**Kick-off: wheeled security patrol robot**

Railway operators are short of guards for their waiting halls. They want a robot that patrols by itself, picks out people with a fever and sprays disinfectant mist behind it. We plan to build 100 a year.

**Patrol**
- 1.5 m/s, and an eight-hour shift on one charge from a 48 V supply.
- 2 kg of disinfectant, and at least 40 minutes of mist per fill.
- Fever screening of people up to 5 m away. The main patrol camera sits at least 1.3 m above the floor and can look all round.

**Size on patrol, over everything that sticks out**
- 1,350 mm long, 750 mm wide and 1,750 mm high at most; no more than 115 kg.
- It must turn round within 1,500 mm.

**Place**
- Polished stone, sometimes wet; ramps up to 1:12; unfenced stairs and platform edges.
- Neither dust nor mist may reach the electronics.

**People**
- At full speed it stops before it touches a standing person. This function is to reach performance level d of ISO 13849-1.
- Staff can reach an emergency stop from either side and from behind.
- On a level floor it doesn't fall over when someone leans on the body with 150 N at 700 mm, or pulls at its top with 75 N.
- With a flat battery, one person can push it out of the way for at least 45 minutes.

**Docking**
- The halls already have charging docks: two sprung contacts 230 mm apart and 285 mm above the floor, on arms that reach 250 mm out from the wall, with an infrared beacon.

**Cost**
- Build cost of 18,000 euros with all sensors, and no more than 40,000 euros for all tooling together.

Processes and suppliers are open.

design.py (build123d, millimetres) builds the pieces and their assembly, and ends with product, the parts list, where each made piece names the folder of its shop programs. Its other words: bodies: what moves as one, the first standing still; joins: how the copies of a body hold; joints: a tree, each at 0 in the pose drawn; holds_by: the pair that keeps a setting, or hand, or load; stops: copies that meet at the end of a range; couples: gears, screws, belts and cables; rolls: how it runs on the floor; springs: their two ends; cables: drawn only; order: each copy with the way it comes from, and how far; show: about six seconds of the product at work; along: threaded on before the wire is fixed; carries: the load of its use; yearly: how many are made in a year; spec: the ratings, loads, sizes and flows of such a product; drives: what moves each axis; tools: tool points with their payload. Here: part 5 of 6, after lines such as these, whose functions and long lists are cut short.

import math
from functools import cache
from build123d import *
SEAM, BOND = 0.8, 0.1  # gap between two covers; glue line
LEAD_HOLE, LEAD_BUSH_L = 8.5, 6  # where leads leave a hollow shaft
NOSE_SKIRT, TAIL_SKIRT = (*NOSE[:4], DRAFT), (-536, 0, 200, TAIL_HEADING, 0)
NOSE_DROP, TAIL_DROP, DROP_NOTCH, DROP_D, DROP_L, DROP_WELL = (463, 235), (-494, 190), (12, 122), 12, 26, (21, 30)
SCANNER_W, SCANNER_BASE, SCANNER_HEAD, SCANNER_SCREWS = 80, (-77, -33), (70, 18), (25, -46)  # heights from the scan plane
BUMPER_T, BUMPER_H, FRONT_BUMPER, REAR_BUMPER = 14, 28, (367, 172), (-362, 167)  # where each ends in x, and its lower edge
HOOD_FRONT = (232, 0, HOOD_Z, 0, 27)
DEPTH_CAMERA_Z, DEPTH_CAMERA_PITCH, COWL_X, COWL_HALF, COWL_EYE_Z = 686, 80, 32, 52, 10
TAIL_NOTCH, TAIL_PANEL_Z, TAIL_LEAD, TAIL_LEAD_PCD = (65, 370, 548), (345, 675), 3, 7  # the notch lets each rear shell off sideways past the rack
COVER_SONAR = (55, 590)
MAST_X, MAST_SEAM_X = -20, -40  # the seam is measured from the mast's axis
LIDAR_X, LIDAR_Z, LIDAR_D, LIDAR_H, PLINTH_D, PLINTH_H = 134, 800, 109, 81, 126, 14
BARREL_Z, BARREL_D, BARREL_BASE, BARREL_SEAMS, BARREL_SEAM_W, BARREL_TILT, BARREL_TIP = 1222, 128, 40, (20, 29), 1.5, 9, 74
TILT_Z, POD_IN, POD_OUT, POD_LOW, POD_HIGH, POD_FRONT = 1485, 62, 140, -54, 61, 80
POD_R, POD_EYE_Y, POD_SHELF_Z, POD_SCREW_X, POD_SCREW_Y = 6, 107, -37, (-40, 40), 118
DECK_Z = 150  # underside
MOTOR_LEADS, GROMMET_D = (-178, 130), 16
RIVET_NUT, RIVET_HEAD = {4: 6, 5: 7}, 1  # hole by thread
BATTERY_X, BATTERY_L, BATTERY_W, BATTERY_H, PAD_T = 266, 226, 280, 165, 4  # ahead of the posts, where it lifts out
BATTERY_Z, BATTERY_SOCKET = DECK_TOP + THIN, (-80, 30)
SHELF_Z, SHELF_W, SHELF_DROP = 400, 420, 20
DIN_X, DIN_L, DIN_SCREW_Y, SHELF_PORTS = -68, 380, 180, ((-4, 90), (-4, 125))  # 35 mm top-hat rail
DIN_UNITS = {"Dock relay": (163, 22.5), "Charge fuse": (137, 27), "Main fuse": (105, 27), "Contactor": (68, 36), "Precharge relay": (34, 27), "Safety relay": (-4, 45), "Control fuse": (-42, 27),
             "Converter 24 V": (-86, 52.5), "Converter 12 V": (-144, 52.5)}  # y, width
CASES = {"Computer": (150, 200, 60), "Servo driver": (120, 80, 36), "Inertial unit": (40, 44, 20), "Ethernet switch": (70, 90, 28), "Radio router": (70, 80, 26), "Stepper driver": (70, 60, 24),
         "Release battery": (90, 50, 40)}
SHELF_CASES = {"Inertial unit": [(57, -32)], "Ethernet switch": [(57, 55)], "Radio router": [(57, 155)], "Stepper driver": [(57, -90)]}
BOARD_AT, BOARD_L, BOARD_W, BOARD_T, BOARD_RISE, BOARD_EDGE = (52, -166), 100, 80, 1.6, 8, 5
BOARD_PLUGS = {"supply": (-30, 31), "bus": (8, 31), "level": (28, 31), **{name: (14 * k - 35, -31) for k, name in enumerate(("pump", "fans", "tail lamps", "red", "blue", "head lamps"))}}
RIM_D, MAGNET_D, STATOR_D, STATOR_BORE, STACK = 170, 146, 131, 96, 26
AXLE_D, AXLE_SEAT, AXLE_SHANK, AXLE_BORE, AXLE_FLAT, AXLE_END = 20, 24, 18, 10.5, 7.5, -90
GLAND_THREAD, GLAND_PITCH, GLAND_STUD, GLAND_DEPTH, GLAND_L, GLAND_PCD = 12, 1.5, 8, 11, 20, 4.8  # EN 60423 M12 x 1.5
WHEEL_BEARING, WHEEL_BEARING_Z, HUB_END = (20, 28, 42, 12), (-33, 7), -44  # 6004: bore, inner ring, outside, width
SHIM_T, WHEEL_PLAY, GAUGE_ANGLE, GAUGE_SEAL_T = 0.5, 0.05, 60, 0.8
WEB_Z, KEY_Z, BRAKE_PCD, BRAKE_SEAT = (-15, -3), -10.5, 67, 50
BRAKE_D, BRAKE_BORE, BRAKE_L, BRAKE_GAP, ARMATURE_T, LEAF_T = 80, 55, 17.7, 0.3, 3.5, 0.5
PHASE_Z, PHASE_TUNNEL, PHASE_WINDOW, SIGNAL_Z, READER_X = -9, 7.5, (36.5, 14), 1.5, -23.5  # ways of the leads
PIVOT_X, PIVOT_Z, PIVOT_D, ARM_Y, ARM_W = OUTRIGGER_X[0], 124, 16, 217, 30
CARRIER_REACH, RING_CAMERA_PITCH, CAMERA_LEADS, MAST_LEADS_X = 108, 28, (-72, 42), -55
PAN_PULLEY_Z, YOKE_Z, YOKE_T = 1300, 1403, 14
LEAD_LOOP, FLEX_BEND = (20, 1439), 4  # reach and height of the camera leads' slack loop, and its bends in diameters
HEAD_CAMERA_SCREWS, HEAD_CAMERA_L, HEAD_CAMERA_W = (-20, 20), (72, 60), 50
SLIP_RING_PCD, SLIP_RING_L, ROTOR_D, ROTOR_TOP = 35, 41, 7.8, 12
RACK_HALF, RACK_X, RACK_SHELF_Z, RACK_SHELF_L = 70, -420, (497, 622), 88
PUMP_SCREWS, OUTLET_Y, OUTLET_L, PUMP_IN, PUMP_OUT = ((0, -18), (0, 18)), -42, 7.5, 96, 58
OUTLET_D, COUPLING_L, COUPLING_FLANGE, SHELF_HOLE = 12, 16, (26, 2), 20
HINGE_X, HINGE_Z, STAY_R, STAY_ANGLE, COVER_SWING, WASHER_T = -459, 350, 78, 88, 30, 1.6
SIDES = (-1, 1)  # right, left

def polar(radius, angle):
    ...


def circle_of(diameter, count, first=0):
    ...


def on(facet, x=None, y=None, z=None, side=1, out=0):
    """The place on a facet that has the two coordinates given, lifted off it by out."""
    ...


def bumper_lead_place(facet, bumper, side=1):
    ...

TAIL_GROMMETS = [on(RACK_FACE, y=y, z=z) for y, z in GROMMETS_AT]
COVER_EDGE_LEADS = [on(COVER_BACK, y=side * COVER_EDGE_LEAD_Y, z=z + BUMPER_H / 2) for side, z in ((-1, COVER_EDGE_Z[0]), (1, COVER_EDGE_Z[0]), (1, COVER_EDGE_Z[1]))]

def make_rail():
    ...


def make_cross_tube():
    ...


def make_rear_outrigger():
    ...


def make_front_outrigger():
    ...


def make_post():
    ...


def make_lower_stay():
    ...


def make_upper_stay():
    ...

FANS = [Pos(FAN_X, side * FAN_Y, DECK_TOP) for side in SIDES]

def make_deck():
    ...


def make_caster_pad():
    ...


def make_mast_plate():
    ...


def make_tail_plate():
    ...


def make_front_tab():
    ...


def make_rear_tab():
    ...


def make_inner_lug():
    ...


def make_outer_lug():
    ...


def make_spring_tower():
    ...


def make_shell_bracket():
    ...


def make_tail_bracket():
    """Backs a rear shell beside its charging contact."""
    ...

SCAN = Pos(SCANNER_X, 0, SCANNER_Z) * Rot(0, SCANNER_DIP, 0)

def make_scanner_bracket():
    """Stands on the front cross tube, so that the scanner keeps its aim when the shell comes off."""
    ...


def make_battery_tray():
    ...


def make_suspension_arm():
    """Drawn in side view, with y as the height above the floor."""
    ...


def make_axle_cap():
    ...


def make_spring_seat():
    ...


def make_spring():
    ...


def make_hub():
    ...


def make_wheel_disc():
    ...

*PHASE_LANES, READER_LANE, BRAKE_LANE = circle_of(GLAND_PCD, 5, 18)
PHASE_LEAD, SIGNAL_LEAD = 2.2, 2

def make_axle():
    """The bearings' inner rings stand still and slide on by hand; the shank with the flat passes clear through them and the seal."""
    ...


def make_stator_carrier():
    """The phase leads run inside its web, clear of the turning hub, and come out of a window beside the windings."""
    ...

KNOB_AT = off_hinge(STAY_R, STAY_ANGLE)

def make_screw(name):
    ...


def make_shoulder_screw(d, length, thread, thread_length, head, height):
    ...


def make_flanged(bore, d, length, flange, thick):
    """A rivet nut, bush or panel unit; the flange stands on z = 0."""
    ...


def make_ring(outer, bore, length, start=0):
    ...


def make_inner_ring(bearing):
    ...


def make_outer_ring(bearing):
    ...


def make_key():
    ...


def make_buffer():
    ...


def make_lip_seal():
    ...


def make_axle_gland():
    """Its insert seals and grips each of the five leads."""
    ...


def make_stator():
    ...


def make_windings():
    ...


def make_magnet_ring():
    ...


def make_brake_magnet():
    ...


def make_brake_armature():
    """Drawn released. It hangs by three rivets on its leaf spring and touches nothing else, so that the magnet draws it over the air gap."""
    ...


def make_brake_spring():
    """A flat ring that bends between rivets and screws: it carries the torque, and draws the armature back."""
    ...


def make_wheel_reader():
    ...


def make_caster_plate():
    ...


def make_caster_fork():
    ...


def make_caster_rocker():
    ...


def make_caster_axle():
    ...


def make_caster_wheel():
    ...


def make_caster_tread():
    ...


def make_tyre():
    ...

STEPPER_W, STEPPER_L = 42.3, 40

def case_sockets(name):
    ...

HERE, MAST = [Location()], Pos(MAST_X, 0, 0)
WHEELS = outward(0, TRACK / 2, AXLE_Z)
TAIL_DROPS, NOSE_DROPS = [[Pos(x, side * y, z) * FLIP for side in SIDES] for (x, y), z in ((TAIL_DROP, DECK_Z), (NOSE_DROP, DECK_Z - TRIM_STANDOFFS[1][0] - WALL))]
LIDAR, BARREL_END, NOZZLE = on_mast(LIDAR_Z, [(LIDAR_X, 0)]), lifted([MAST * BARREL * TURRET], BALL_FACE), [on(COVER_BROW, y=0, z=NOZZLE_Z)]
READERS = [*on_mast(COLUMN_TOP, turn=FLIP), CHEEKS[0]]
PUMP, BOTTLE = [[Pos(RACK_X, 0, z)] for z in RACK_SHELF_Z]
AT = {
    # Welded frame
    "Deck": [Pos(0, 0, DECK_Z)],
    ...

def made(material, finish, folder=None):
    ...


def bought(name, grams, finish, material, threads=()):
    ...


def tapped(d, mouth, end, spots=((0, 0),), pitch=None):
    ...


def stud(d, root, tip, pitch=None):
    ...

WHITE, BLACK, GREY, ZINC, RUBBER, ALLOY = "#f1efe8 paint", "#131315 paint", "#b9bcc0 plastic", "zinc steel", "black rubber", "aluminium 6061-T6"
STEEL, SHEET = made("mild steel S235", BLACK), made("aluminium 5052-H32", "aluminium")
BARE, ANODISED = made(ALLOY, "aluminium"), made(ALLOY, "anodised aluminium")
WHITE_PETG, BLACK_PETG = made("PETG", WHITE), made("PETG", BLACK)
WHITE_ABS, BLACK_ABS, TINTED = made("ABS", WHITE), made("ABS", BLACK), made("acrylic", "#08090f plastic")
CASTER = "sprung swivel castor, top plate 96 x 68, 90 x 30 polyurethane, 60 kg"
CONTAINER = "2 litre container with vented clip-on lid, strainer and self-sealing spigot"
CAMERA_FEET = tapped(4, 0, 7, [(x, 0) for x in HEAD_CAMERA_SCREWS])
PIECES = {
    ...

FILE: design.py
    "Neck screw": {"bought": "TAPPING 3.5x22"},
    "Pan shaft": BARE,
    "V ring": bought("V-ring seal for a 48 shaft", 4, RUBBER, "rubber NBR"),
    "Circlip": {**bought("shaft circlip DIN 471 20 x 1.2, groove 19 x 1.3", 1.3, "blackened steel", "spring steel"), "flexible": True},
    "Head code ring": bought("absolute magnetic code ring 35 x 20 x 8", 30, "#3a332e plastic", "steel"),
    "Head reader": bought("absolute magnetic encoder read head 5 V, 17 bit", 6, "green plastic", "PA6"),
    "Reader screw": {"bought": "ISO4762 M3x16"},
    "Tilt base": BARE,
    "Tilt base screw": {"bought": "ISO4762 M4x25"},
    "Cheek dowel": {"bought": "ISO2338 5x12"},
    "Encoder cheek": BARE,
    "Motor cheek": BARE,
    "Cheek screw": {"bought": "ISO4762 M4x16"},
    "Tilt shaft": BARE,
    "Tilt stop pin": {"bought": "ISO2338 5x20"},
    "Right head shell": WHITE_PETG,
    "Left head shell": WHITE_PETG,
    "Head shell screw": {"bought": "ISO4762 M4x12"},
    "Pod plate": made("aluminium 5052-H32", WHITE),
    "Pod hub": BARE,
    "Pod hub screw": {"bought": "ISO4762 M3x12"},
    "Pod set screw": {"bought": "ISO4026 M4x10"},
    "Zoom camera": bought("30 x zoom network camera block, 12 V 5 W", 300, "#23232b plastic", "aluminium", CAMERA_FEET),
    "Night camera": bought("infrared network camera block, 12 V 4 W", 280, "#23232b plastic", "aluminium", CAMERA_FEET),
    "Head camera screw": {"bought": "ISO4762 M4x8"},
    "Right pod cover": WHITE_PETG,
    "Left pod cover": WHITE_PETG,
    "Pod window": bought("coated glass window 57.5 x 1.5", 10, "clear", "glass"),
    "Pod cover screw": {"bought": "ISO7380 M3x20"},
    # Sprayer and rear cover
    "Tail panel": made("ABS", "black plastic"),
    "Grommet": bought("sealing grommet for three 3 mm leads, for a 16 hole in 3 mm", 2, RUBBER, "rubber EPDM"),
    "Rack spacer": BARE,
    "Rack side": STEEL,
    "Rack shelf": STEEL,
    "Rack foot": STEEL,
    "Aerial bar": STEEL,
    "Guard bar": STEEL,
    "Rack screw": {"bought": "ISO4762 M5x30"},
    "Aerial": bought("whip aerial 260 mm with M6 stud", 25, "black plastic", "steel", stud(6, 0, -8)),
    "Rack grommet": bought("rubber grommet, 15 bore, for a 20 hole in 2 mm", 2, RUBBER, "rubber EPDM"),
    "Pump": bought("diaphragm pump 24 V 12 W with bypass at 6 bar, EPDM valves", 420, "black plastic", "PP", tapped(4, 0, 8, PUMP_SCREWS)),
    "Pump screw": {"bought": "ISO4762 M4x8"},
    "Bottle socket": bought("self-sealing panel coupling M18 x 1 with EPDM seal and 1/4 inch push-in port", 6, "white plastic", "PP", stud(18, -1.5, -11, 1)),
    "Socket nut": bought("panel nut M18 x 1", 1, "white plastic", "PP", tapped(18, 0, 5, pitch=1)),
    "Bottle": bought(CONTAINER, 170, "#c3d3e0 clear plastic", "PP"),
    "Bottle lid": bought(CONTAINER, 45, "#b4c8dc plastic", "PP"),
    "Level switch": bought("stick-on capacitive level switch 18 x 3, 5 V, open collector", 1.5, "black plastic", "ABS"),
    "Cover skin": WHITE_ABS,
    "Cover sonar": bought("flush ultrasonic sensor 12 V 0.2 W, RS-485, white", 10, "#e4e2dc plastic", "ABS"),
    "Cover edge": bought("pressure-sensitive safety edge 28 x 30, bent for the rear cover, switches within 8 mm and yields 12 mm more", 150, RUBBER, "rubber EPDM"),
    "Cover lock": bought("lock barrel 16 mm", 30, "chrome", "zinc", stud(16, 0, -12, 1)),  # its tongue is left off while the rack is fitted
    "Nozzle": bought("bulkhead misting nozzle 0.3 mm, 40 ml/min, with anti-drip valve and 1/4 inch push-in port", 25, "steel", "stainless steel 316", stud(12, 0, -28)),
    "Nozzle nut": {"bought": "ISO4035 M12"},
    "Cover post": made("ABS", "black plastic"),
    "Post insert": {"bought": "INSERT M5x8"},
    "Cover liner": BLACK_ABS,
    "Cover yoke": STEEL,
    "Yoke screw": {"bought": "ISO7380 M5x12", "finish": "blackened steel"},
    "Hinge washer": {"bought": "NYLON M8"},
    "Thin hinge washer": bought("plastic washer M8, 8.4 x 16 x 1, thin, nylon", 0.2, "white plastic", "nylon PA6"),
    "Hinge screw": bought("shoulder screw 8 x 6, M6, stainless", 9, "steel", "stainless steel 304", stud(6, 0, -11)),
    "Hinge nut": {"bought": "ISO7040 M6"},
    "Friction washer": bought("large nylon washer 6.4 x 18 x 1.6, DIN 9021", 0.4, "white plastic", "nylon PA6"),
    "Clamp bolt": {"bought": "ISO4017 M6x16"},
    "Star knob": bought("six-lobe knob 32 with M6 bush", 12, "black plastic", "PA6", tapped(6, 0, 12)),
}


# ---- Bodies and joins
def every(*names, part=0, of=1):
    """The copies of these pieces; where they are shared among several like modules, those of one module."""
    return [f"{name}-{k + 1}" for name in names for k in range(len(AT[name])) if k * of // len(AT[name]) == part]


def copies(names):
    """Names of copies, from a text that lists pieces and single copies."""
    return [copy for name in names.split(", ") for copy in (every(name) if name in AT else [name])]


def joined(kind, *pairs):
    """Shares the copies of the first of each pair evenly among those of the second."""
    return [[copy, copies(hosts)[k * len(copies(hosts)) // len(copies(guests))], kind] for guests, hosts in pairs for k, copy in enumerate(copies(guests))]


HANDS, CORNERS = ("right", "left"), ("rear right", "rear left", "front right", "front left")
REAR_SHELLS, SIDE_PANELS, CHEEK_PAIR = "Right rear shell, Left rear shell", "Right side panel, Left side panel", "Encoder cheek, Motor cheek"
OUTRIGGERS, AXLE_BUSHES = "Rear outrigger, Front outrigger", ("Lead bush-1, Lead bush-2", "Lead bush-3, Lead bush-4")
BODIES = {
    "chassis": ["Deck-1"],
    **{f"{hand} arm": [f"Spring seat-{k + 1}", *every("Suspension arm", "Spring", "Axle cap", "Cap screw", "Pivot bush", "Lower buffer", "Upper buffer", "Seat screw", "Axle", "Key", "Wheel shim", "Axle gland", "Stator carrier",
                                                     "Stator", "Windings", "Brake magnet", "Brake screw", "Wheel reader", "Wheel bearing inner", part=k, of=2),
                       *copies(AXLE_BUSHES[k])] for k, hand in enumerate(HANDS)},
    **{f"{hand} wheel": every("Hub", "Wheel code ring", "Magnet ring", "Lip seal", "Wheel bearing outer", "Tyre", "Wheel disc", "Brake armature", "Brake spring", "Armature screw", "Disc screw",
                              "Gauge washer", "Gauge screw", part=k, of=2) for k, hand in enumerate(HANDS)},
    **{f"{corner} fork": every("Caster fork", "Caster rocker", "Caster axle", part=k, of=4) for k, corner in enumerate(CORNERS)},
    **{f"{corner} caster": every("Caster wheel", "Caster tread", part=k, of=4) for k, corner in enumerate(CORNERS)},
    **{f"{axis} rotor": every("Stepper shaft", "Pinion", "Pinion screw", part=k, of=2) for k, axis in enumerate(("pan", "tilt"))},
    "head": copies("Pan shaft, V ring, Circlip, Slip ring rotor, Rotor sleeve, Head bearing inner-1, Head bearing inner-2, Head code ring-1, Pulley-1, Pulley screw-1, Tilt base, Tilt base screw, "
                   "Cheek dowel, Encoder cheek, Motor cheek, Cheek screw, Head bearing outer-3, Head bearing outer-4, Stepper-2, Tilt motor screw, Belt-2, Head reader-2, "
                   "Tilt stop pin-1, Tilt stop pin-2, Reader screw-3, Reader screw-4, Right head shell, Left head shell, Head shell screw"),
    "pods": copies("Tilt shaft, Tilt stop pin-3, Lead bush-5, Head bearing inner-3, Head bearing inner-4, Head code ring-2, Pulley-2, Pulley screw-2, Pod plate, Pod hub, Pod hub screw, Pod set screw, "
                   "Zoom camera, Night camera, Head camera screw, Right pod cover, Left pod cover, Pod window, Pod cover screw"),
    "turret": copies("Thermal core, Barrel face"),
    "cover": copies("Cover yoke, Cover skin, Cover sonar, Cover edge, Cover lock, Nozzle, Nozzle nut, Cover post, Post insert, Cover liner, Stop button, Button nut-5, Button nut-6, Yoke screw"),
}
JOINS = [
    # MIG on steel, TIG on the aluminium spine. Screws in metal get medium threadlocker unless they have a lock nut or bear on plastics.
    # The frame is welded in a jig, with a gauge block between each pair of lugs; the threads for the shells and the pivots are cut after welding.
    *joined("weld", (f"Rail, {OUTRIGGERS}, Caster pad, Battery tray, Tail bracket, Spring tower", "Deck"), ("Cross tube", "Rail-1"), ("Cross tube", "Rail-2"), (OUTRIGGERS, "Rail, Rail"),
            ("Caster pad", "Rail, Rail"), ("Rear tab, Front tab", OUTRIGGERS), ("Inner lug, Outer lug", "Deck"), ("Spring tower", "Rail"),
            ("Shell bracket", "Spring tower"), ("Post", "Cross tube-2, Cross tube-3"), ("Post", "Mast plate"), ("Lower stay", "Post-1, Post-2"), ("Upper stay", "Post-1, Post-2"),
            ("Lower stay, Upper stay", "Tail plate"), ("Scanner bracket", "Cross tube-4"), ("Mast flange, Spine flange-1", "Lower spine"),
            ("Spine flange-2, Column stay, Column bracket, Pan motor plate", "Upper spine"), *[("Rack shelf, Rack foot, Aerial bar, Guard bar", side) for side in every("Rack side")]),
    *joined("crimp", ("Frame rivet nut", "Rail, Post"), ("Deck rivet nut", "Deck"), ("Shelf rivet nut", "Shelf"), ("Front brim nut, Rear brim nut", "Hood")),
    *joined("press", ("Stator carrier", "Axle"), ("Key", "Axle"), ("Wheel bearing outer", "Hub-1, Wheel disc-1, Hub-2, Wheel disc-2"), ("Lip seal", "Hub"),
            ("Pivot bush", "Suspension arm"), ("Lidar dowel, Lidar diamond pin", "Lidar seat"), ("Cheek dowel", "Tilt base"),
            ("Head bearing outer", f"Pan housing, Pan housing, {CHEEK_PAIR}"), ("Tilt stop pin", "Motor cheek, Motor cheek, Tilt shaft"),
            ("V ring", "Pan shaft"), ("Grommet", "Tail panel"), ("Post insert", "Cover post"), ("Rotor sleeve", "Pan shaft"), ("Rotor sleeve", "Slip ring rotor")),
    *joined("glue", ("Stator", "Stator carrier"), ("Wheel reader", "Stator carrier"), ("Battery pad", "Battery strap"), ("Caster tread", "Caster wheel"),
            ("Head code ring", "Pan shaft, Tilt shaft"), ("Level switch", "Guard bar-1"), ("Microphone", "Column front"), ("Lead bush", "Axle-1, Axle-1, Axle-2, Axle-2, Tilt shaft"),
            ("Tail lamp", SIDE_PANELS), ("Black sonar", SIDE_PANELS), ("Dock eye", f"{REAR_SHELLS}, Dock eye seat"), ("Head lamp", "Front shell"),
            ("White sonar", 4 * "Front shell, " + "Sonar seat"),
            ("Magnet ring", "Hub"), ("Wheel code ring", "Hub"), ("Tyre", "Hub"), (SIDE_PANELS, REAR_SHELLS), ("Speaker ring", REAR_SHELLS),
            ("Right tail lens, Left tail lens", SIDE_PANELS), ("Right rear bumper, Left rear bumper", REAR_SHELLS), ("Sill", f"{REAR_SHELLS}, Front trim, Front trim, Front trim"),
            ("Right nose liner, Left nose liner, Nose window, Right head lens, Left head lens, Front bumper", "Front shell"),
            ("Screen, Depth camera cowl, Strobe, Red flasher lens, Blue flasher lens", "Hood"), ("Ring window", "Lidar housing"),
            ("Dome", "Ring window-1, Ring window-2, Ring window-2, Ring window-1"),
            ("Lidar plinth", "Mast foot"), ("Pod window", "Right pod cover, Left pod cover"), ("Rack spacer", "Tail panel"), ("Cover post, Cover sonar, Cover edge", "Cover skin")),
    *joined("glue", ("Head bearing inner", "Pan shaft, Tilt shaft"), ("Wheel shim", "Axle")),  # retaining compound; a loose shim would jump to the magnets
    *joined("glue", ("Sonar seat, Floor camera shroud", "Front shell"), ("Dock eye seat", REAR_SHELLS), ("Right stop seat, Left stop seat", "Hood")),  # methacrylate adhesive
    *joined("glue", ("Front gasket, Rear gasket", "Hood"), ("Right seam seal, Left seam seal", "Front shell"), ("Lower tail seal, Upper tail seal", "Right rear shell")),  # self-adhesive
    *joined("snap", (", ".join(DIN_UNITS), "DIN rail")),
    *joined("rests", ("Bottle", "Rack shelf-2")),
]


# ---- Order of assembly
ABOVE, BELOW, AHEAD, ASTERN, LEFT, RIGHT = (0, 0, 1), (0, 0, -1), (1, 0, 0), (-1, 0, 0), (0, 1, 0), (0, -1, 0)
ASIDE, UNDER_COVER = [0, -500, 0], ([0, 0, -34], [-150, 0, 0])


def axis_of(copy, sense=1):
    name, number = copy.rsplit("-", 1)
    return [round(v, 6) for v in Plane(AT[name][int(number) - 1]).z_dir * sense]


def put(names, way=None, travel=60):
    return [{"put": copies(names), **({"from": list(way), "travel": travel} if way else {})}]


def each(names, way, travel=60):
    return [step for copy in copies(names) for step in put(copy, way, travel)]


def fit(names, travel=30, *via, sense=1):
    """Copies that go in along their own z, as screws do, after the moves of via; those that are parallel share a step."""
    ways = {}
    for copy in copies(names):
        ways.setdefault((copy.rsplit("-", 1)[0], *axis_of(copy, sense)), []).append(copy)
    return [{"put": batch, **({"path": [[travel * v for v in way], *via]} if via else {"from": way, "travel": travel})} for (_, *way), batch in ways.items()]


def group(name, *steps):
    return [{"group": name, "steps": sum(steps, [])}]


def drive_module(k):
    """Builds one hub motor, clamps it to its arm and hangs the arm in the frame."""
    def own(*names):
        return ", ".join(every(*names, part=k, of=2))
    hand, out, inward = HANDS[k], (RIGHT, LEFT)[k], (LEFT, RIGHT)[k]
    inboard, outboard = [f"Wheel bearing inner-{n}, Wheel bearing outer-{n}" for n in (2 * k + 1, 2 * k + 2)]
    return [*group(f"{hand} hub", put(own("Hub")), put(inboard, out), each(own("Wheel code ring", "Magnet ring", "Tyre"), out, 80)),
            *group(f"{hand} disc", put(own("Wheel disc")), put(outboard, inward), put(own("Brake armature", "Brake spring"), inward), fit(own("Armature screw"))),
            *group(f"{hand} motor", put(own("Axle")), fit(own("Key")), fit(AXLE_BUSHES[k]), put(own("Stator carrier"), out),
                   put(own("Stator", "Windings"), out), put(own("Brake magnet"), out), fit(own("Brake screw", "Wheel reader")),
                   put(f"Wheel shim-{2 * k + 1}", inward, 80), put(f"@{hand} hub", inward, 130), put(own("Lip seal"), inward), put(own("Axle gland"), inward),
                   put(f"Wheel shim-{2 * k + 2}", out), put(f"@{hand} disc", out), fit(own("Disc screw", "Gauge washer", "Gauge screw"))),
            *group(f"{hand} drive", put(own("Suspension arm")), fit(own("Pivot bush", "Lower buffer", "Upper buffer")), fit(f"Spring seat-{k + 1}, Seat screw-{k + 1}"),
                   put(f"@{hand} motor", BELOW, 150), put(own("Axle cap"), BELOW), fit(own("Cap screw")), put(own("Spring"), ABOVE), put(f"Spring seat-{k + 3}", ABOVE)),
            {**put(f"@{hand} drive", out, 200)[0], "turn": {"at": [46, 0, DECK_Z], "axis": LEFT, "angle": -7}},
            *fit(own("Pivot screw"), 70), *put(own("Adjuster nut"), AHEAD), *fit(own("Adjuster"), 60)]


def rear_half(k):
    def own(*names):
        return ", ".join(every(*names, part=k, of=2))
    hand, out = HANDS[k].title(), (RIGHT, LEFT)[k]
    return [*group(f"{HANDS[k]} rear", put(f"{hand} rear shell"), put(f"{hand} side panel", out, 330), fit(own("Tail lamp"), sense=-1), put(f"{hand} tail lens", out, 150),
                   fit(own("Black sonar", "Dock eye seat", "Speaker ring", "Speaker", "Speaker screw")), fit(f"Dock eye-{k + 1}, Dock eye-{k + 3}"),
                   [] if k else put("Lower tail seal, Upper tail seal", LEFT),
                   fit(own("Charging contact", "Contact washer", "Contact nut", "Contact lug", "Lug washer", "Lug nut"), 35),
                   fit(f"{('Isolator', 'Charge socket')[k]}, Tail nut-{k + 1}, Sill-{k + 1}", 45), put(f"{hand} rear bumper", ASTERN, 250)),
            *put(f"@{HANDS[k]} rear", out, 400)]


ORDER = [
    # Frame
    *put("Deck"), *put("Caster pad", ABOVE), *each(f"Rail, Cross tube, {OUTRIGGERS}, Battery tray", ABOVE), *each("Inner lug, Outer lug", BELOW),
    *each("Rear tab, Front tab, Spring tower, Shell bracket, Tail bracket, Post, Lower stay, Upper stay, Scanner bracket, Mast plate", ABOVE), *fit("Tail plate, Frame rivet nut"),
    # Running gear
    *[step for k in range(4) for step in put(", ".join(every(*[name for name in AT if PIECES[name].get("bought") == CASTER], part=k, of=4)), BELOW)],
    *fit("Caster screw", 18), *drive_module(0), *drive_module(1),
    # Electrics
    *fit("Deck rivet nut", 175, ASIDE), *fit("Computer", 160, ASIDE), *fit("Release battery, Servo driver", 100, ASIDE), *fit("Deck case screw", 175, ASIDE),
    *fit("Deck grommet-1, Deck grommet-2"), *fit("Fan, Fan guard, Fan screw", 55, ASIDE),
    *put("Filter frame-1, Filter mat-1", BELOW), *put("Filter frame-2, Filter mat-2", BELOW), *fit("Fan nut"),
    *fit("Drop sensor-1, Drop sensor-2, Drop sensor nut-1, Drop sensor nut-2"), *put("Safety scanner", AHEAD, 100), *fit("Scanner screw"),
    *group("shelf", put("Shelf"), fit("Shelf rivet nut, Shelf grommet, Deck grommet-3, Deck grommet-4, DIN rail, Rail screw, Rail nut"), fit(f"{', '.join(SHELF_CASES)}, Shelf case screw, Board standoff, Output board, Board screw")),
    {"put": ["@shelf"], "path": [[-1, 0, 0], [0, -550, 0]]}, *fit("Shelf sleeve, Shelf washer, Shelf screw, Sleeve screw"), *put(", ".join(DIN_UNITS), ABOVE, 100),
    # Trim and hood
    *group("trim", put("Front trim"), fit("Drop sensor-3, Drop sensor-4, Drop sensor nut-3, Drop sensor nut-4")),
    *fit("Short standoff, Long standoff, Standoff nut"), *put("@trim", BELOW, 200), *fit("Trim screw, Sill-3, Sill-4, Sill-5"),
    *group("cowl", put("Depth camera cowl"), fit("Floor sensor, Drop sensor nut-5, Drop sensor nut-6", 45), put("Depth camera-1", ASTERN), fit("Depth camera screw-1, Depth camera screw-2")),
    *[step for k, hand in enumerate(HANDS) for step in group(f"{hand} stop", put(f"{hand.title()} stop seat"), fit(f"Hood stop button-{k + 1}, Button nut-{k + 3}"))],
    *group("hood", put("Hood"), fit("Front brim nut, Rear brim nut"), each("Front gasket, Rear gasket", ABOVE, 300), put("@cowl", AHEAD), put("@right stop", ABOVE), put("@left stop", ABOVE),
           fit("Screen, Strobe, Red flasher lens, Blue flasher lens, Start button, Brake release, Button nut-1, Button nut-2", 40)),
    *put("@hood", ABOVE, 350), *fit("Hood screw"),
    # Mast
    *group("lower spine", put("Mast flange"), each("Lower spine, Spine flange-1", ABOVE)), *put("@lower spine", ABOVE), *fit("Mast screw"),
    *group("lidar", put("Lidar seat"), fit("Lidar dowel, Lidar diamond pin"), put("Lidar, Lidar band", ABOVE), fit("Lidar screw", 50)), *put("@lidar", ABOVE, 250), *fit("Lidar seat screw"),
    *each("Mast foot, Lidar plinth", ABOVE, 250), *fit("Foot screw", 50), *put("Lidar housing", ABOVE, 250), *put("Mast back", ABOVE, 250),
    *group("camera ring", put("Camera carrier"), fit("Ring camera, Ring camera screw")), *put("@camera ring", ABOVE), *fit("Carrier screw"),
    *put("Ring window", ABOVE, 150), *fit("Lens bezel, Dome, Bezel screw, Bezel nut"),
    *group("upper spine", put("Spine flange-2"), each("Upper spine, Column stay, Column bracket, Pan motor plate", ABOVE, 220), fit("Head standoff, Standoff screw"),
           put("Stepper-1, Stepper shaft-1", BELOW), fit("Pan motor screw, Pinion-1, Pinion screw-1"), put("Slip ring, Slip ring rotor", ABOVE), fit("Slip ring screw")),
    *put("@upper spine", ABOVE, 150), *fit("Spine screw", 130, [300, 0, 0]),
    *group("pan shaft", put("Pan shaft"), put("V ring", ABOVE), put("Rotor sleeve", BELOW)),
    *group("pan bearing", put("Pan housing"), put("Head bearing inner-1, Head bearing outer-1", BELOW), put("Head bearing inner-2, Head bearing outer-2", ABOVE),
           put("Head plate", BELOW), fit("Housing screw"), put("Neck", ABOVE), fit("Neck screw"), put("@pan shaft", ABOVE, 120),
           each("Circlip, Head code ring-1, Head reader-1", BELOW), fit("Reader screw-1, Reader screw-2"), put("Pulley-1", BELOW), fit("Pulley screw-1")),
    *put("@pan bearing", ABOVE), *fit("Head plate screw"), {"put": ["Belt-1"], "in_place": "wound"}, *fit("Tilt base, Tilt base screw, Cheek dowel"),
    *group("encoder cheek", put("Encoder cheek"), put("Head bearing inner-3, Head bearing outer-3", LEFT)),
    *group("motor cheek", put("Motor cheek"), fit("Tilt stop pin-1, Tilt stop pin-2"), put("Head bearing inner-4, Head bearing outer-4", RIGHT), put("Stepper-2, Stepper shaft-2", RIGHT),
           fit("Tilt motor screw, Pinion-2"), fit("Pinion screw-2", 10)),
    *group("tilt shaft", put("Tilt shaft"), fit("Tilt stop pin-3")),
    *put("@encoder cheek", RIGHT), *put("@tilt shaft", LEFT, 120), *put("@motor cheek", LEFT, 120), *fit("Cheek screw"), *fit("Lead bush-5", 15, [80, 0, 0]),
    *fit("Pulley-2, Pulley screw-2, Head code ring-2, Head reader-2, Reader screw-3, Reader screw-4", 60), {"put": ["Belt-2"], "in_place": "wound"},
    *put("Right head shell", RIGHT, 120), *put("Left head shell", LEFT, 120), *fit("Head shell screw"),
    *[step for k, out in enumerate((RIGHT, LEFT)) for step in
      group(f"{HANDS[k]} pod", put(f"Pod plate-{k + 1}"), fit(", ".join(every("Pod hub", "Pod hub screw", part=k, of=2)))) + put(f"@{HANDS[k]} pod", out)],
    *fit("Pod set screw"), *put("Zoom camera, Night camera", ABOVE, 120), *fit("Head camera screw"),
    *put("Right pod cover", RIGHT, 120), *put("Left pod cover", LEFT, 120), *fit("Pod cover screw"), *put("Pod window", AHEAD),
    *group("column front", put("Column front"), fit("Microphone"), put("Barrel, Thermal core, Barrel face", AHEAD), fit("Barrel screw")),
    *put("@column front", AHEAD, 300), *put("Column back", ASTERN, 200), *fit("Column screw"),
    # Sprayer and rear cover
    *group("rack", put("Rack side-1"), each("Rack shelf, Rack foot, Aerial bar, Guard bar, Rack side-2", LEFT), fit("Pump", 13, [-100, 0, 0]), fit("Pump screw, Aerial, Rack grommet, Level switch"),
           put("Socket nut", ASTERN, 80), fit("Bottle socket")),
    *group("tail", put("Tail panel"), fit("Rack spacer, Grommet")), *put("@tail", axis_of("Rack screw-1")), *put("@rack", axis_of("Rack screw-1")), *fit("Rack screw", 32, [-200, 0, 0]),
    *put("Bottle, Bottle lid", ABOVE, 150),
    *group("liner", put("Cover liner"), fit("Stop button, Button nut-5", 40)),
    *group("cover", put("Cover skin"), fit("Nozzle, Nozzle nut, Cover sonar, Cover lock, Button nut-6, Cover post, Post insert", 50), put("Cover edge", ASTERN),
           put("@liner", AHEAD, 200), put("Cover yoke", AHEAD), fit("Yoke screw")),
    *fit("Hinge washer, Friction washer"), *put("@cover", ASTERN, 150), *fit("Thin hinge washer, Hinge screw"),
    *fit("Hinge nut", 20, *UNDER_COVER), *fit("Clamp bolt", 25, [HINGE_X - KNOB_AT[0], 0, HINGE_Z - KNOB_AT[1]], *UNDER_COVER), *fit("Star knob"),
    # Battery and shells go on last. Each shell comes off alone: a rear one, on five screws, opens fuses, drivers, fans and computer, and the front one the battery
    *fit("Battery", 65, ASIDE), *fit("Battery pad, Battery strap, Strap screw", 20, [400, 0, 0]),
    *group("floor camera", put("Floor camera shroud"), fit("Depth camera-2", sense=-1), fit("Depth camera screw-3, Depth camera screw-4")),
    *group("front", put("Front shell"), put("Right nose liner, Left nose liner", ASTERN, 150), put("@floor camera", ASTERN), put("Right seam seal, Left seam seal", ASTERN),
           fit("Head lamp", sense=-1), put("Right head lens", RIGHT, 150), put("Left head lens", LEFT, 150),
           fit("Nose window, Sonar seat, White sonar, Wheel arch, Left wheel arch, Arch screw"), put("Front bumper", AHEAD, 250)),
    {"put": ["@front"], "path": [[30, 0, 45], [750, 0, 0]]}, *fit("Front shell screw, Arch toe screw"),
    *rear_half(0), *rear_half(1), *fit("Rear shell screw, Tail screw"), *fit("Brim screw", 15),
]


# ---- Cables and hoses. But for the single cores to the motors and charging contacts, each is a sheath with all its cores, and ends in a keyed plug or a terminal.
# The ties that hold them to posts, stays and spine, and the plugs at which each shell and the rack come away, are not drawn
# 48 V, 20 A peak on 2 x 4 mm2: battery > 40 A fuse > isolator > contactor > two servo drivers, and isolator > 10 A control fuse.
# 48 V, 10 A on 2 x 1.5 mm2: control fuse > both converters, and > precharge relay > the drivers' side of the contactor.
# Charging, 15 A on 2.5 mm2: socket > 16 A fuse > the pack's own port, which stays dead until a charger answers; contacts > two-pole dock relay > the same fuse.
#   The safety relay closes the dock relay only at a standstill on the dock, and never while the socket's pilot reports a cord, so that the bare contacts are otherwise dead.
# 24 V, 10 A converter, fused 4 A an output: safety relay with its sensors, computer, output board, the release battery's charger.
# 12 V, 10 A converter, fused 6 A for the hub and 2 A each for router, screen and the computer's sensor ports.
# Hub motors: their servo driver, by three 1.5 mm2 PTFE cores through the axle. Wheel readers: its 5 V. Brakes: its brake output, which switches 24 V from the safety relay.
# Steppers and head readers: the stepper driver, on 24 V from the safety relay; tilt by way of the slip ring.
# Pump, fans, lamps, strobes and level switch: the output board. Lidar and each camera: a port of the hub, which feeds it 12 V; the head cameras on a slip ring channel each.
# Sonars, dock eyes, inertial unit and microphone: the computer's 12 V sensor ports. Depth cameras and speakers: its USB and amplifier.
# The three stop buttons, the three bumper edges, the rear cover's two edges and the four drop sensors: the safety relay, which reports to the computer. It cuts the stepper driver and the pump,
#   takes torque enable and brake supply from both servo drivers, and drops the contactor, whose mirror contact it reads before every start.
#   A start closes the precharge relay, and the contactor 0.5 s later. Held down, the start button lets the robot creep away from a pressed edge or a drop.
#   Its speed monitor also stops the drives when the mean of both wheels passes 0.05 m/s astern.
# Safety scanner: two safe inputs of the relay, which reads the wheels' speed from the servo drivers and switches the field with it, 1200 long at 1.5 m/s and 250 at 0.3 m/s.
#   Anything in the field stops the drives as above, until it has been clear for 2 s. The computer reads the scans through the hub, and slows down earlier.
# Floor sensors, which look ahead: the relay too. A lost echo latches nothing; the robot brakes to 0.3 m/s, watched by the speed monitor, and goes on by its drop sensors.
# Brake release, 24 V 0.7 A: release battery > key > both brakes, for an hour, whatever the state of pack, fuses and isolator. The key also opens the stop circuit.
LOOM_Z = SHELF_Z + 92


def terminal(name, end, pole, tier=0):
    y, width = DIN_UNITS[name]
    return [(DIN_X + (34 + 7 * tier) * end, y + pole * width / 4, SHELF_Z + z) for z in (42, 68)]


def socket(name, k, copy=0):
    return [(AT[name][copy] * Pos(*case_sockets(name)[k], CASES[name][2] + z)).position for z in (-5, 22)]


def plug(name):
    return [(AT["Output board"][0] * Pos(*BOARD_PLUGS[name], z)).position for z in (BOARD_T, 40)]


def lead(copy, z, x=0, y=0, length=30):
    """Leaves a copy at that z of its own, and runs on the same way."""
    name, number = copy.rsplit("-", 1)
    return [(AT[name][int(number) - 1] * Pos(x, y, z + math.copysign(on_by, z))).position for on_by in (0, length)]


def local(place, *points):
    return [(place * Pos(*point)).position for point in points]


def rounded(d, *points, bend=3):
    """Straights between the points, with bends of so many diameters: each place on the way, with its direction."""
    spots = [Vector(point) for point in points]
    ways = [(b - a).normalized() for a, b in zip(spots, spots[1:])]
    run = [Axis(spots[0], ways[0])]
    for spot, come, go in zip(spots[1:], ways, ways[1:]):
        reach = bend * d * math.tan(math.radians(come.get_angle(go) / 2))
        run += [Axis(spot - come * reach, come), Axis(spot + go * reach, go)]
    return [*run, Axis(spots[-1], ways[-1])]


def cable(d, start, *way, finish=RUBBER):
    """From one end by way of points to the other end; a body's name holds for the points after it."""
    body, points = "chassis", []
    for item in (start, *way[:-1], *[end[::-1] for end in way[-1:]]):
        if isinstance(item, str):
            body = item
        else:
            points += [(body, point.position, point.direction) if isinstance(point, Axis) else (body, Vector(point), None) for point in (item if isinstance(item, list) else [item])]
    runs = [(b[1] - a[1]).normalized() for a, b in zip(points, points[1:])]
    headings = [(come + go).normalized() for come, go in zip(runs[:1] + runs, runs + runs[-1:])]
    return {"d": d, "finish": finish,
            "through": [[body, list(point), list(heading if own is None else own * math.copysign(1, own.dot(heading)))] for (body, point, own), heading in zip(points, headings)]}


def link(d, start, end, rise=0, finish=RUBBER):
    """An arch between two terminals or sockets on the shelf."""
    a, b, top = Vector(start[0]), Vector(end[0]), SHELF_Z + 68 + 3 * d + rise
    return cable(d, rounded(d, a, (a.X, a.Y, top), (b.X, b.Y, top), b), finish=finish)


def from_battery(d, x, port, fuse):
    """From the pack's socket under the shelf, up through a grommet, and over to the rear of a fuse."""
    plug, end, low, top = local(AT["Battery"][0], (BATTERY_SOCKET[0] + x, BATTERY_SOCKET[1], BATTERY_H + 14))[0], Vector(terminal(fuse, -1, 1)[0]), SHELF_Z - 44, LOOM_Z + 5
    way = [(plug.X, plug.Y, SHELF_Z - 20), (115, plug.Y + x, low), (*port, low), (*port, top), (end.X, end.Y, top)]
    return cable(d, rounded(d, plug, *way, end), finish=RED)


def forward(y):
    return [(85, y, LOOM_Z), (170, y, LOOM_Z - 50)]


def below_shelf(y):
    return [(85, y, LOOM_Z), (132, y, SHELF_Z), (70, y, 285)]


def aft(y):
    return [(-135, y, LOOM_Z), (-215, y, LOOM_Z - 25)]


def up_the_mast(k):
    """The k-th of eight lanes through the holes beside the spine."""
    x, y = polar(5.6, 45 * k)
    return local(MAST * Pos(x, y), (MAST_LEADS_X, 0, 690), (MAST_LEADS_X, 0, 740), (MAST_LEADS_X, 0, 775), (*CAMERA_LEADS, 890), (*CAMERA_LEADS, 935), (*CAMERA_LEADS, 962))


def through_tail(copy, k):
    """The k-th lead of a grommet; outside, those of the right one turn down the panel, and those of the left one up."""
    place = TAIL_GROMMETS[copy] * Pos(*circle_of(TAIL_LEAD_PCD, 3, 90)[k])
    return rounded(TAIL_LEAD, *local(place, (0, 0, -45), (0, 0, 13), (0, 12 * SIDES[copy], 15)))


def to_wheel(k, d, port, x, y, *inside):
    """From a servo driver down through the deck, round a slack loop, along the axle's bore at x, y, and on through the points inside the motor."""
    side = SIDES[k]
    down = [(-230, side * 125 + y, 225 + x), *[(MOTOR_LEADS[0] + x, side * MOTOR_LEADS[1] + y, z) for z in (185, 160, 142)], (-150, side * 125 + x, 108 + 2 * y), (-40 + 2 * x, side * 110, 100 + 2 * y)]
    return cable(d, socket("Servo driver", port, k), down, f"{HANDS[k]} arm", rounded(d, *local(WHEELS[k], (x, y, AXLE_END - GLAND_L - 15), *inside))[::-1])

def to_head_camera(k):
    """From the slip ring round a slack loop into the tilt shaft, out of its end, and along the camera's side to the socket in its back."""
    side, back, beside = SIDES[k], -HEAD_CAMERA_L[k] / 2, POD_EYE_Y - HEAD_CAMERA_W / 2 - 3
    inside = [(0, 1.6, -16), (0, 1.6, 2), (2.5, beside, 0), (back - 22, beside, 0), (back - 22, POD_EYE_Y, 0), (back + 5, POD_EYE_Y, 0)]
    (reach, crown), lane = LEAD_LOOP, 2 * side
    loop = local(MAST, (0, lane, YOKE_Z), *[(x, lane, crown + z) for x, z in ((0, -16), (reach, -10), (reach, 10))])
    return cable(3, "head", lead("Slip ring rotor-1", ROTOR_TOP, y=lane), rounded(3, *loop, bend=FLEX_BEND)[:-1], "pods",
                 rounded(3, *[(MAST_X + x, side * y, TILT_Z + z) for x, y, z in inside])[::-1])


RED, CLEAR_HOSE = "red rubber", "white plastic"
IN_COVER = [(-490, 385), (-560, 412), (-606, 437), (-634, 480)]
CABLES = [
    # 48 V
    from_battery(9, -8, SHELF_PORTS[0], "Main fuse"),
    cable(9, rounded(9, terminal("Main fuse", 1, 1)[0], (-34, 111.75, LOOM_Z + 22), (-120, 122, LOOM_Z + 22)), (-215, 115, LOOM_Z - 10), (-290, 20, 420), (-340, -110, 300), lead("Isolator-1", -34, 5, length=40), finish=RED),
    cable(9, terminal("Contactor", -1, -1), (-140, 54, LOOM_Z + 8), (-215, 50, LOOM_Z - 25), (-280, 0, 390), (-330, -125, 285), lead("Isolator-1", -34, -5, length=40), finish=RED),
    *[cable(9, terminal("Contactor", 1, side), (-60, 45 + 15 * side, LOOM_Z + 32), (-150, side * 42, LOOM_Z + 30), (-260, side * 42, 380), socket("Servo driver", 1, k), finish=RED) for k, side in enumerate(SIDES)],
    link(9, terminal("Contactor", -1, 1), terminal("Control fuse", 1, 1), 16, RED),
    link(9, terminal("Contactor", 1, -1), terminal("Precharge relay", -1, 1), finish=RED),
    link(7, terminal("Control fuse", -1, 1), terminal("Precharge relay", 1, -1), 10, RED),
    link(7, terminal("Control fuse", -1, -1), terminal("Converter 24 V", -1, -1), finish=RED),
    link(7, terminal("Converter 24 V", -1, 1), terminal("Converter 12 V", -1, 1), 8, RED),
    # Charging
    from_battery(8, 8, SHELF_PORTS[1], "Charge fuse"),
    cable(8, rounded(8, terminal("Charge fuse", 1, 1)[0], (-34, 143.75, LOOM_Z + 20), (-120, 145, LOOM_Z + 20)), (-200, 150, 460), (-250, 170, 310), lead("Charge socket-1", -34, length=60), finish=RED),
    link(8, terminal("Charge fuse", 1, -1), terminal("Dock relay", -1, 1), 44, RED),
    link(4, terminal("Safety relay", -1, 1), terminal("Dock relay", -1, -1), 46),
    cable(3, terminal("Safety relay", -1, 1, 1), aft(22), (-235, 135, 440), (-262, 160, 315), lead("Charge socket-1", -34, -7, length=60)),
    *[cable(4, terminal("Dock relay", 1, side), (-70, 160 + 4 * side, LOOM_Z + 30), (-200, 130 + 3 * side, 470), (-240, 125 + 3 * side, 340), (-370, side * 105, 318),
            local(lug, (0, -22, 3.2), (0, -40, 5), (0, -55, 25)), finish=RED) for lug, side in zip(AT["Contact lug"], SIDES)],
    # 24 and 12 V
    link(5, terminal("Converter 24 V", 1, 1), terminal("Safety relay", 1, -1, -1)),
    link(5, terminal("Converter 24 V", 1, -1), plug("supply")),
    cable(5, terminal("Converter 24 V", 1, 1), below_shelf(-20), socket("Computer", 12)),
    link(5, terminal("Converter 12 V", 1, 1), socket("Ethernet switch", 0), 20),
    link(4, terminal("Converter 12 V", 1, 1), socket("Radio router", 0), 36),
    cable(4, terminal("Converter 12 V", 1, -1), (80, -45, 540), lead("Screen-1", -22, -40)),
    cable(4, terminal("Converter 12 V", 1, -1), below_shelf(-46), socket("Computer", 3)),
    # Stop circuit
    link(3, terminal("Safety relay", 1, 1, -1), terminal("Precharge relay", 1, 1)),
    link(4, terminal("Safety relay", 1, 1), terminal("Contactor", 1, 1), 4),
    link(4, terminal("Safety relay", 1, -1), socket("Stepper driver", 0)),
    link(3.5, plug("pump"), terminal("Safety relay", 1, -1, 1), 30),
    cable(3, terminal("Safety relay", 1, 0), below_shelf(28), socket("Computer", 5)),
    *[cable(5, terminal("Safety relay", -1, 0, k - 1), aft(side * 28), (-245, side * 30, 360), socket("Servo driver", 5 - 2 * k, k)) for k, side in enumerate(SIDES)],
    *[cable(4, terminal("Safety relay", -1, side, -1), (-150, side * 35, 560), (-205, side * 90, 660), lead(f"Hood stop button-{k + 1}", -20)) for k, side in enumerate(SIDES)],
    cable(4, terminal("Safety relay", -1, -1, -1), (-150, -25, 560), (-220, -38, 655), lead("Start button-1", -20)),
    *[cable(5, start, forward(y), (392, y - 40, 350), (415, y - 75, 250), local(SCAN, (x, -SCANNER_W / 2, -55), (x, -SCANNER_W / 2 - 25, -55)))
      for start, x, y in ((terminal("Safety relay", 1, -1, 1), -10, -20), (socket("Ethernet switch", 11), -25, -12))],
    cable(TAIL_LEAD, terminal("Safety relay", -1, -1), aft(-8), through_tail(0, 0), (-436, -15, 400), (-460, -12, 374), "cover", [(x, -12, z) for x, z in IN_COVER],
          (-590, -70, 492), lead("Stop button-1", -20)),
    # The cover's edges are in series, on two more cores of its stop button's lead
    cable(TAIL_LEAD, "cover", lead("Stop button-1", -20, y=4), local(COVER_EDGE_LEADS[0], (0, 0, 0), (0, 0, -15), (0, 0, -50))),
    cable(TAIL_LEAD, "cover", rounded(TAIL_LEAD, *local(COVER_EDGE_LEADS[1], (0, 0, 0), (0, 0, -20)), *local(COVER_EDGE_LEADS[2], (0, 0, -20), (0, 0, 0)))),
    cable(3.5, terminal("Safety relay", 1, 1, 1), forward(8), (390, 60, 350), (420, 85, 240), local(bumper_lead_place(NOSE_SKIRT, FRONT_BUMPER), (0, 0, 0), (0, 0, -15), (0, 0, -50))),
    *[cable(3.5, terminal("Safety relay", -1, side, 1), aft(10 + 6 * side), (-400, side * 85, 240), local(bumper_lead_place(TAIL_SKIRT, REAR_BUMPER, side), (0, 0, 0), (0, 0, -15), (0, 10, -45)))
      for side in SIDES],
    *[run for k, side in enumerate(SIDES) for run in (
        cable(3, terminal("Safety relay", -1, 0, 1), aft(-2 + 2 * side), (-365, side * 60, 250), (-460, side * 165, 222), lead(f"Drop sensor-{k + 1}", -DROP_L, length=20)),
        cable(3, terminal("Safety relay", 1, 0, 1), forward(-6 + 2 * side), (330, side * 150, 350), (430, side * 205, 215),
              rounded(3, *local(NOSE_DROPS[k], (0, 0, -DROP_L), (0, 0, -DROP_L - 11), (28, 0, -DROP_L - 11), (28, 0, -DROP_L - 40)))),
        cable(3, terminal("Safety relay", 1, side, 1), (90, side * 20, 560), (200, side * 15, 660), lead(f"Floor sensor-{k + 1}", -DROP_L, length=15)))],
    # Brake release
    cable(4, terminal("Converter 24 V", -1, 1), aft(-52), (-280, -20, 330), socket("Release battery", 0)),
    cable(4, socket("Release battery", 1), (-250, 10, 330), (-228, 8, 520), (-215, 30, 660), lead("Brake release-1", -20, -4)),
    cable(3, terminal("Safety relay", 1, 0, -1), (-90, 20, 570), (-200, 50, 660), lead("Brake release-1", -20, 4)),
    *[cable(4, socket("Servo driver", 4, k), (-225, side * 55, 330), (-232, side * 52, 520), (-232, 48 + 6 * side, 660), lead("Brake release-1", -20, y=4 * side)) for k, side in enumerate(SIDES)],
    # Data
    cable(5, socket("Ethernet switch", 9), below_shelf(58), socket("Computer", 16)),
    cable(5, socket("Ethernet switch", 3), (45, 110, LOOM_Z - 20), socket("Radio router", 3)),
    cable(3, socket("Inertial unit", 0), below_shelf(-36), socket("Computer", 11)),
    cable(4, socket("Stepper driver", 5), below_shelf(-56), socket("Computer", 10)),
    cable(3, plug("bus"), below_shelf(-120), socket("Computer", 9)),
    *[cable(4, socket("Computer", 4 + 2 * side), (-150, side * 45, 275), socket("Servo driver", 2 - 2 * k, k)) for k, side in enumerate(SIDES)],
    cable(5, socket("Computer", 14), (70, 15, 290), (140, 15, 380), (215, 25, 490), lead("Screen-1", -22, 30)),
    cable(4, socket("Computer", 13), (70, 0, 290), (140, 0, 380), (205, 0, 620), local(on(HOOD_FRONT, y=0, z=DEPTH_CAMERA_Z + COWL_EYE_Z), (0, -3, 10), (0, -3, -20))),
    cable(4, socket("Computer", 17), (70, 60, 300), (140, 50, 350), (330, 10, 385), lead("Depth camera-2", -24)),
    cable(TAIL_LEAD, socket("Computer", 4), (-150, 0, 290), (-270, -15, 410), through_tail(0, 1), (-436, 12, 400), (-460, 12, 374), "cover", [(x, 12, z) for x, z in IN_COVER],
          (-615, 14, 560), lead("Cover sonar-2", -16)),
    cable(3, "cover", lead("Cover sonar-2", -16), (-600, 0, COVER_SONAR[1]), lead("Cover sonar-1", -16)),
    # Wheels: three phases, brake and reader
    *[to_wheel(k, PHASE_LEAD, 3 + 2 * k, x, y, (x, y, PHASE_Z), (x, 33, PHASE_Z), (x, 40, WEB_Z[0] - 1.4), (x, STATOR_BORE / 2 + 3, WEB_Z[0] - 1.4)) for k in range(2) for x, y in PHASE_LANES],
    *[to_wheel(k, SIGNAL_LEAD, 4, *BRAKE_LANE, (*BRAKE_LANE, SIGNAL_Z + 1.2), (-BRAKE_BORE / 2, BRAKE_LANE[1], SIGNAL_Z + 1.2)) for k in range(2)],
    *[to_wheel(k, SIGNAL_LEAD, 2 * k, *READER_LANE, (*READER_LANE, SIGNAL_Z - 1), *[(READER_X, READER_LANE[1], z) for z in (SIGNAL_Z - 1, WEB_Z[0])]) for k in range(2)],
    # Sensors, lamps and speakers in the shells; the sonars and dock eyes of a side are chained
    *[run for k, side in enumerate(SIDES) for run in (
        cable(4, socket("Computer", 8 * k), (60, side * 150, 315), lead(f"White sonar-{2 * k + 1}", -16)),
        cable(4, lead(f"White sonar-{2 * k + 1}", -16), lead(f"White sonar-{2 * k + 2}", -16)),
        cable(4, lead(f"White sonar-{2 * k + 2}", -16), lead(f"White sonar-{k + 5}", -16)),
        cable(4, lead(f"White sonar-{2 * k + 1}", -16), (0, side * 240, 335), lead(f"Black sonar-{2 * k + 1}", -16)),
        cable(4, lead(f"Black sonar-{2 * k + 1}", -16), lead(f"Black sonar-{2 * k + 2}", -16)),
        cable(3, lead(f"Black sonar-{2 * k + 2}", -16), (-440, side * 235, 215), (-485, side * 262, 180), lead(f"Dock eye-{k + 1}", -10, length=4)),
        cable(3, lead(f"Black sonar-{2 * k + 2}", -16), (-450, side * 130, 225), (-500, side * 90, 205), (-512, side * 45, 170), lead(f"Dock eye-{k + 3}", -10, length=4)),
        cable(3, socket("Computer", 4 + 3 * side), (-55, side * 150, 330), (-40, side * 220, 392), (-35, side * 205, 455), (-60, side * 165, 482), lead(f"Speaker-{k + 1}", 32)),
        cable(3, plug("head lamps"), forward(-140 + 4 * k), (300, side * 100, 380), lead(f"Head lamp-{2 * k + 1}", 18)),
        cable(3, lead(f"Head lamp-{2 * k + 1}", 18), lead(f"Head lamp-{2 * k + 2}", 18)),
        cable(3, plug("tail lamps"), aft(-140 + 4 * k), (-245, side * 130, 505), lead(f"Tail lamp-{2 * k + 1}", 18)),
        cable(3, lead(f"Tail lamp-{2 * k + 1}", 18), lead(f"Tail lamp-{2 * k + 2}", 18)),
        cable(3, plug("fans"), aft(-130 + 4 * k), (-290, side * 25, 400), (-335, side * 35, 290), local(FANS[k], (40, -side * 20, 15), (55, -side * 20, 25))),
        *[cable(3, plug(colour), (x, side * 120, 560), lead(f"Strobe-{k + n}", -0.1)) for colour, x, n in (("red", 0, 1), ("blue", 85, 3))])],
    # Mast
    cable(5, socket("Ethernet switch", 2), local(MAST, (MAST_LEADS_X, 0, 690), (MAST_LEADS_X, 0, 770), (-35, -35, 803), (15, -40, LIDAR_Z + 8)),
          local(LIDAR[0], (-LIDAR_D / 2, 0, 4), (-68, 0, 8), (-90, -5, 8))),
    *[cable(3, socket("Ethernet switch", 4 + k), up_the_mast(2 * k), local(MAST, *way), lead(f"Ring camera-{k + 1}", -0.1))
      for k, way in enumerate(([(0, 55, 990)], [(-45, 60, 995)], [(-68, 25, 990)], [(-50, -30, 990)]))],
    cable(3, socket("Ethernet switch", 8), up_the_mast(1), local(MAST, (-45, 45, 1100), (-35, 50, 1190), (35, 35, BARREL_Z)), lead("Barrel-1", -0.1)),
    cable(2.5, socket("Computer", 15), (70, 52, 280), (140, 52, 400), (100, 40, 600), up_the_mast(7), local(MAST, (40, 45, 1035)), lead("Microphone-1", -12)),
    cable(4, socket("Stepper driver", 2), up_the_mast(3), local(MAST, (-65, 40, 1100), (-60, 28, 1190)), lead("Stepper-1", 5 - STEPPER_L, y=14)),
    cable(2.5, socket("Stepper driver", 3), up_the_mast(5), local(MAST, (-50, 60, 1100), (-30, 72, 1200), (15, 72, 1295)), local(READERS[0], (25, -11, 5), (25, -40, 8))),
    *[cable(5, socket(name, port), local(MAST, (x, y, 690), (x, y, 760)), lead("Slip ring-1", -SLIP_RING_L, x, y))
      for (name, port), (x, y) in zip((("Ethernet switch", 10), ("Ethernet switch", 1), ("Stepper driver", 1)), circle_of(10, 3, 30))],
    # Head
    cable(3, "head", lead("Slip ring rotor-1", ROTOR_TOP, x=-2), local(MAST, (-3, 0, 1415), (-25, -8, 1440), (-52, -30, 1450)), lead("Stepper-2", 5 - STEPPER_L, y=14, length=15)),
    cable(2.5, "head", lead("Slip ring rotor-1", ROTOR_TOP, x=2), local(MAST, (3, 0, 1415), (25, -16, 1442), (46, -28, 1465)), local(READERS[1], (32, 0, 5), (43, -4, 5))),
    *[to_head_camera(k) for k in range(2)],
    # Rack and sprayer
    cable(TAIL_LEAD, terminal("Safety relay", -1, 1), aft(-16), through_tail(0, 2)[:2], (-408, -37, 479), (RACK_X + 4, OUTLET_Y, 492), (RACK_X + 4, OUTLET_Y, 504), local(PUMP[0], (0, -22, 25), (2, -36, 22))),
    cable(TAIL_LEAD, plug("level"), (-20, 0, LOOM_Z + 30), aft(26), through_tail(1, 0), (-358, 18, 575), (-355, 15, 615), lead("Level switch-1", -0.1, 7.5, length=8)),
    *[cable(TAIL_LEAD, socket("Radio router", 1 + k), (-70, 130, LOOM_Z + 10), aft(130 + 4 * k), through_tail(1, 2 - k), lead(f"Aerial-{k + 1}", -8, length=12)) for k in range(2)],
    cable(6.35, lead("Bottle socket-1", -COUPLING_L, length=5), lead("Pump-1", PUMP_IN, y=OUTLET_Y, length=5), finish=CLEAR_HOSE),
    cable(6.35, local(PUMP[0], (0, OUTLET_Y, PUMP_OUT), (0, OUTLET_Y, PUMP_OUT - 12)), (RACK_X - 2, OUTLET_Y, 512), (RACK_X - 2, OUTLET_Y, 496), (RACK_X - 2, OUTLET_Y, 480), (-436, -5, 405), (-460, 0, 374), "cover",
          [(x, 0, z) for x, z in IN_COVER], (-620, 0, 650), (-580, 0, 735), lead("Nozzle-1", -40), finish=CLEAR_HOSE),
]

if __name__ == "__main__":
    assembly = Compound(children=[
        *[at * make_deck() for at in AT["Deck"]],  # Deck
        *[at * make_rail() for at in AT["Rail"]],  # Rail
        *[at * make_cross_tube() for at in AT["Cross tube"]],  # Cross tube
        *[at * make_rear_outrigger() for at in AT["Rear outrigger"]],  # Rear outrigger
        *[at * make_front_outrigger() for at in AT["Front outrigger"]],  # Front outrigger
        *[at * make_rear_tab() for at in AT["Rear tab"]],  # Rear tab
        *[at * make_front_tab() for at in AT["Front tab"]],  # Front tab
        *[at * make_post() for at in AT["Post"]],  # Post
        *[at * make_lower_stay() for at in AT["Lower stay"]],  # Lower stay
        *[at * make_upper_stay() for at in AT["Upper stay"]],  # Upper stay
        *[at * make_tail_plate() for at in AT["Tail plate"]],  # Tail plate
        *[at * make_mast_plate() for at in AT["Mast plate"]],  # Mast plate
        *[at * make_inner_lug() for at in AT["Inner lug"]],  # Inner lug
        *[at * make_outer_lug() for at in AT["Outer lug"]],  # Outer lug
        *[at * make_spring_tower() for at in AT["Spring tower"]],  # Spring tower
        *[at * make_shell_bracket() for at in AT["Shell bracket"]],  # Shell bracket
        *[at * make_tail_bracket() for at in AT["Tail bracket"]],  # Tail bracket
        *[at * make_scanner_bracket() for at in AT["Scanner bracket"]],  # Scanner bracket
        *[at * make_battery_tray() for at in AT["Battery tray"]],  # Battery tray
        *[at * make_caster_pad() for at in AT["Caster pad"]],  # Caster pad
        *[at * make_flanged(5, RIVET_NUT[5], 9.8, 10, RIVET_HEAD) for at in AT["Frame rivet nut"]],  # Frame rivet nut
        *[at * make_caster_plate() for at in AT["Caster plate"]],  # Caster plate
        *[at * make_caster_fork() for at in AT["Caster fork"]],  # Caster fork
        *[at * make_caster_rocker() for at in AT["Caster rocker"]],  # Caster rocker
        *[at * make_caster_axle() for at in AT["Caster axle"]],  # Caster axle
        *[at * make_caster_wheel() for at in AT["Caster wheel"]],  # Caster wheel
        *[at * make_caster_tread() for at in AT["Caster tread"]],  # Caster tread
        *[at * make_screw("ISO4762 M8x16") for at in AT["Caster screw"]],  # Caster screw
        *[at * make_axle() for at in AT["Axle"]],  # Axle
        *[at * make_key() for at in AT["Key"]],  # Key
        *[at * make_ring(28, AXLE_D, SHIM_T) for at in AT["Wheel shim"]],  # Wheel shim
        *[at * make_axle_gland() for at in AT["Axle gland"]],  # Axle gland
        *[at * make_ring(LEAD_HOLE - BOND, 7.4, LEAD_BUSH_L) for at in AT["Lead bush"]],  # Lead bush
        *[at * make_stator_carrier() for at in AT["Stator carrier"]],  # Stator carrier
        *[at * make_stator() for at in AT["Stator"]],  # Stator
        *[at * make_windings() for at in AT["Windings"]],  # Windings
        *[at * make_brake_magnet() for at in AT["Brake magnet"]],  # Brake magnet
        *[at * make_screw("ISO4762 M4x20") for at in AT["Brake screw"]],  # Brake screw
        *[at * make_wheel_reader() for at in AT["Wheel reader"]],  # Wheel reader
        *[at * make_hub() for at in AT["Hub"]],  # Hub
        *[at * make_ring(56, 44, 1) for at in AT["Wheel code ring"]],  # Wheel code ring
        *[at * make_magnet_ring() for at in AT["Magnet ring"]],  # Magnet ring
        *[at * make_lip_seal() for at in AT["Lip seal"]],  # Lip seal
        *[at * make_inner_ring(WHEEL_BEARING) for at in AT["Wheel bearing inner"]],  # Wheel bearing inner
        *[at * make_outer_ring(WHEEL_BEARING) for at in AT["Wheel bearing outer"]],  # Wheel bearing outer
        *[at * make_tyre() for at in AT["Tyre"]],  # Tyre
        *[at * make_wheel_disc() for at in AT["Wheel disc"]],  # Wheel disc
        *[at * make_brake_armature() for at in AT["Brake armature"]],  # Brake armature
        *[at * make_brake_spring() for at in AT["Brake spring"]],  # Brake spring
        *[at * make_screw("ISO7380 M3x6") for at in AT["Armature screw"]],  # Armature screw
        *[at * make_screw("ISO7380 M4x12") for at in AT["Disc screw"]],  # Disc screw
        *[at * make_ring(9, 4.3, GAUGE_SEAL_T) for at in AT["Gauge washer"]],  # Gauge washer
        *[at * make_screw("ISO7380 M4x8") for at in AT["Gauge screw"]],  # Gauge screw
        *[at * make_suspension_arm() for at in AT["Suspension arm"]],  # Suspension arm
        *[at * make_axle_cap() for at in AT["Axle cap"]],  # Axle cap
        *[at * make_screw("ISO4762 M8x25") for at in AT["Cap screw"]],  # Cap screw
        *[at * make_flanged(PIVOT_D + 0.04, PIVOT_D + 2, 11, 24, 1) for at in AT["Pivot bush"]],  # Pivot bush
        *[at * make_shoulder_screw(PIVOT_D, 40, 12, 18, 24, 10) for at in AT["Pivot screw"]],  # Pivot screw
        *[at * make_buffer() for at in AT["Lower buffer"]],  # Lower buffer
        *[at * make_buffer() for at in AT["Upper buffer"]],  # Upper buffer
        *[at * make_spring_seat() for at in AT["Spring seat"]],  # Spring seat
        *[at * make_screw("ISO4762 M6x20") for at in AT["Seat screw"]],  # Seat screw
        *[at * make_spring() for at in AT["Spring"]],  # Spring
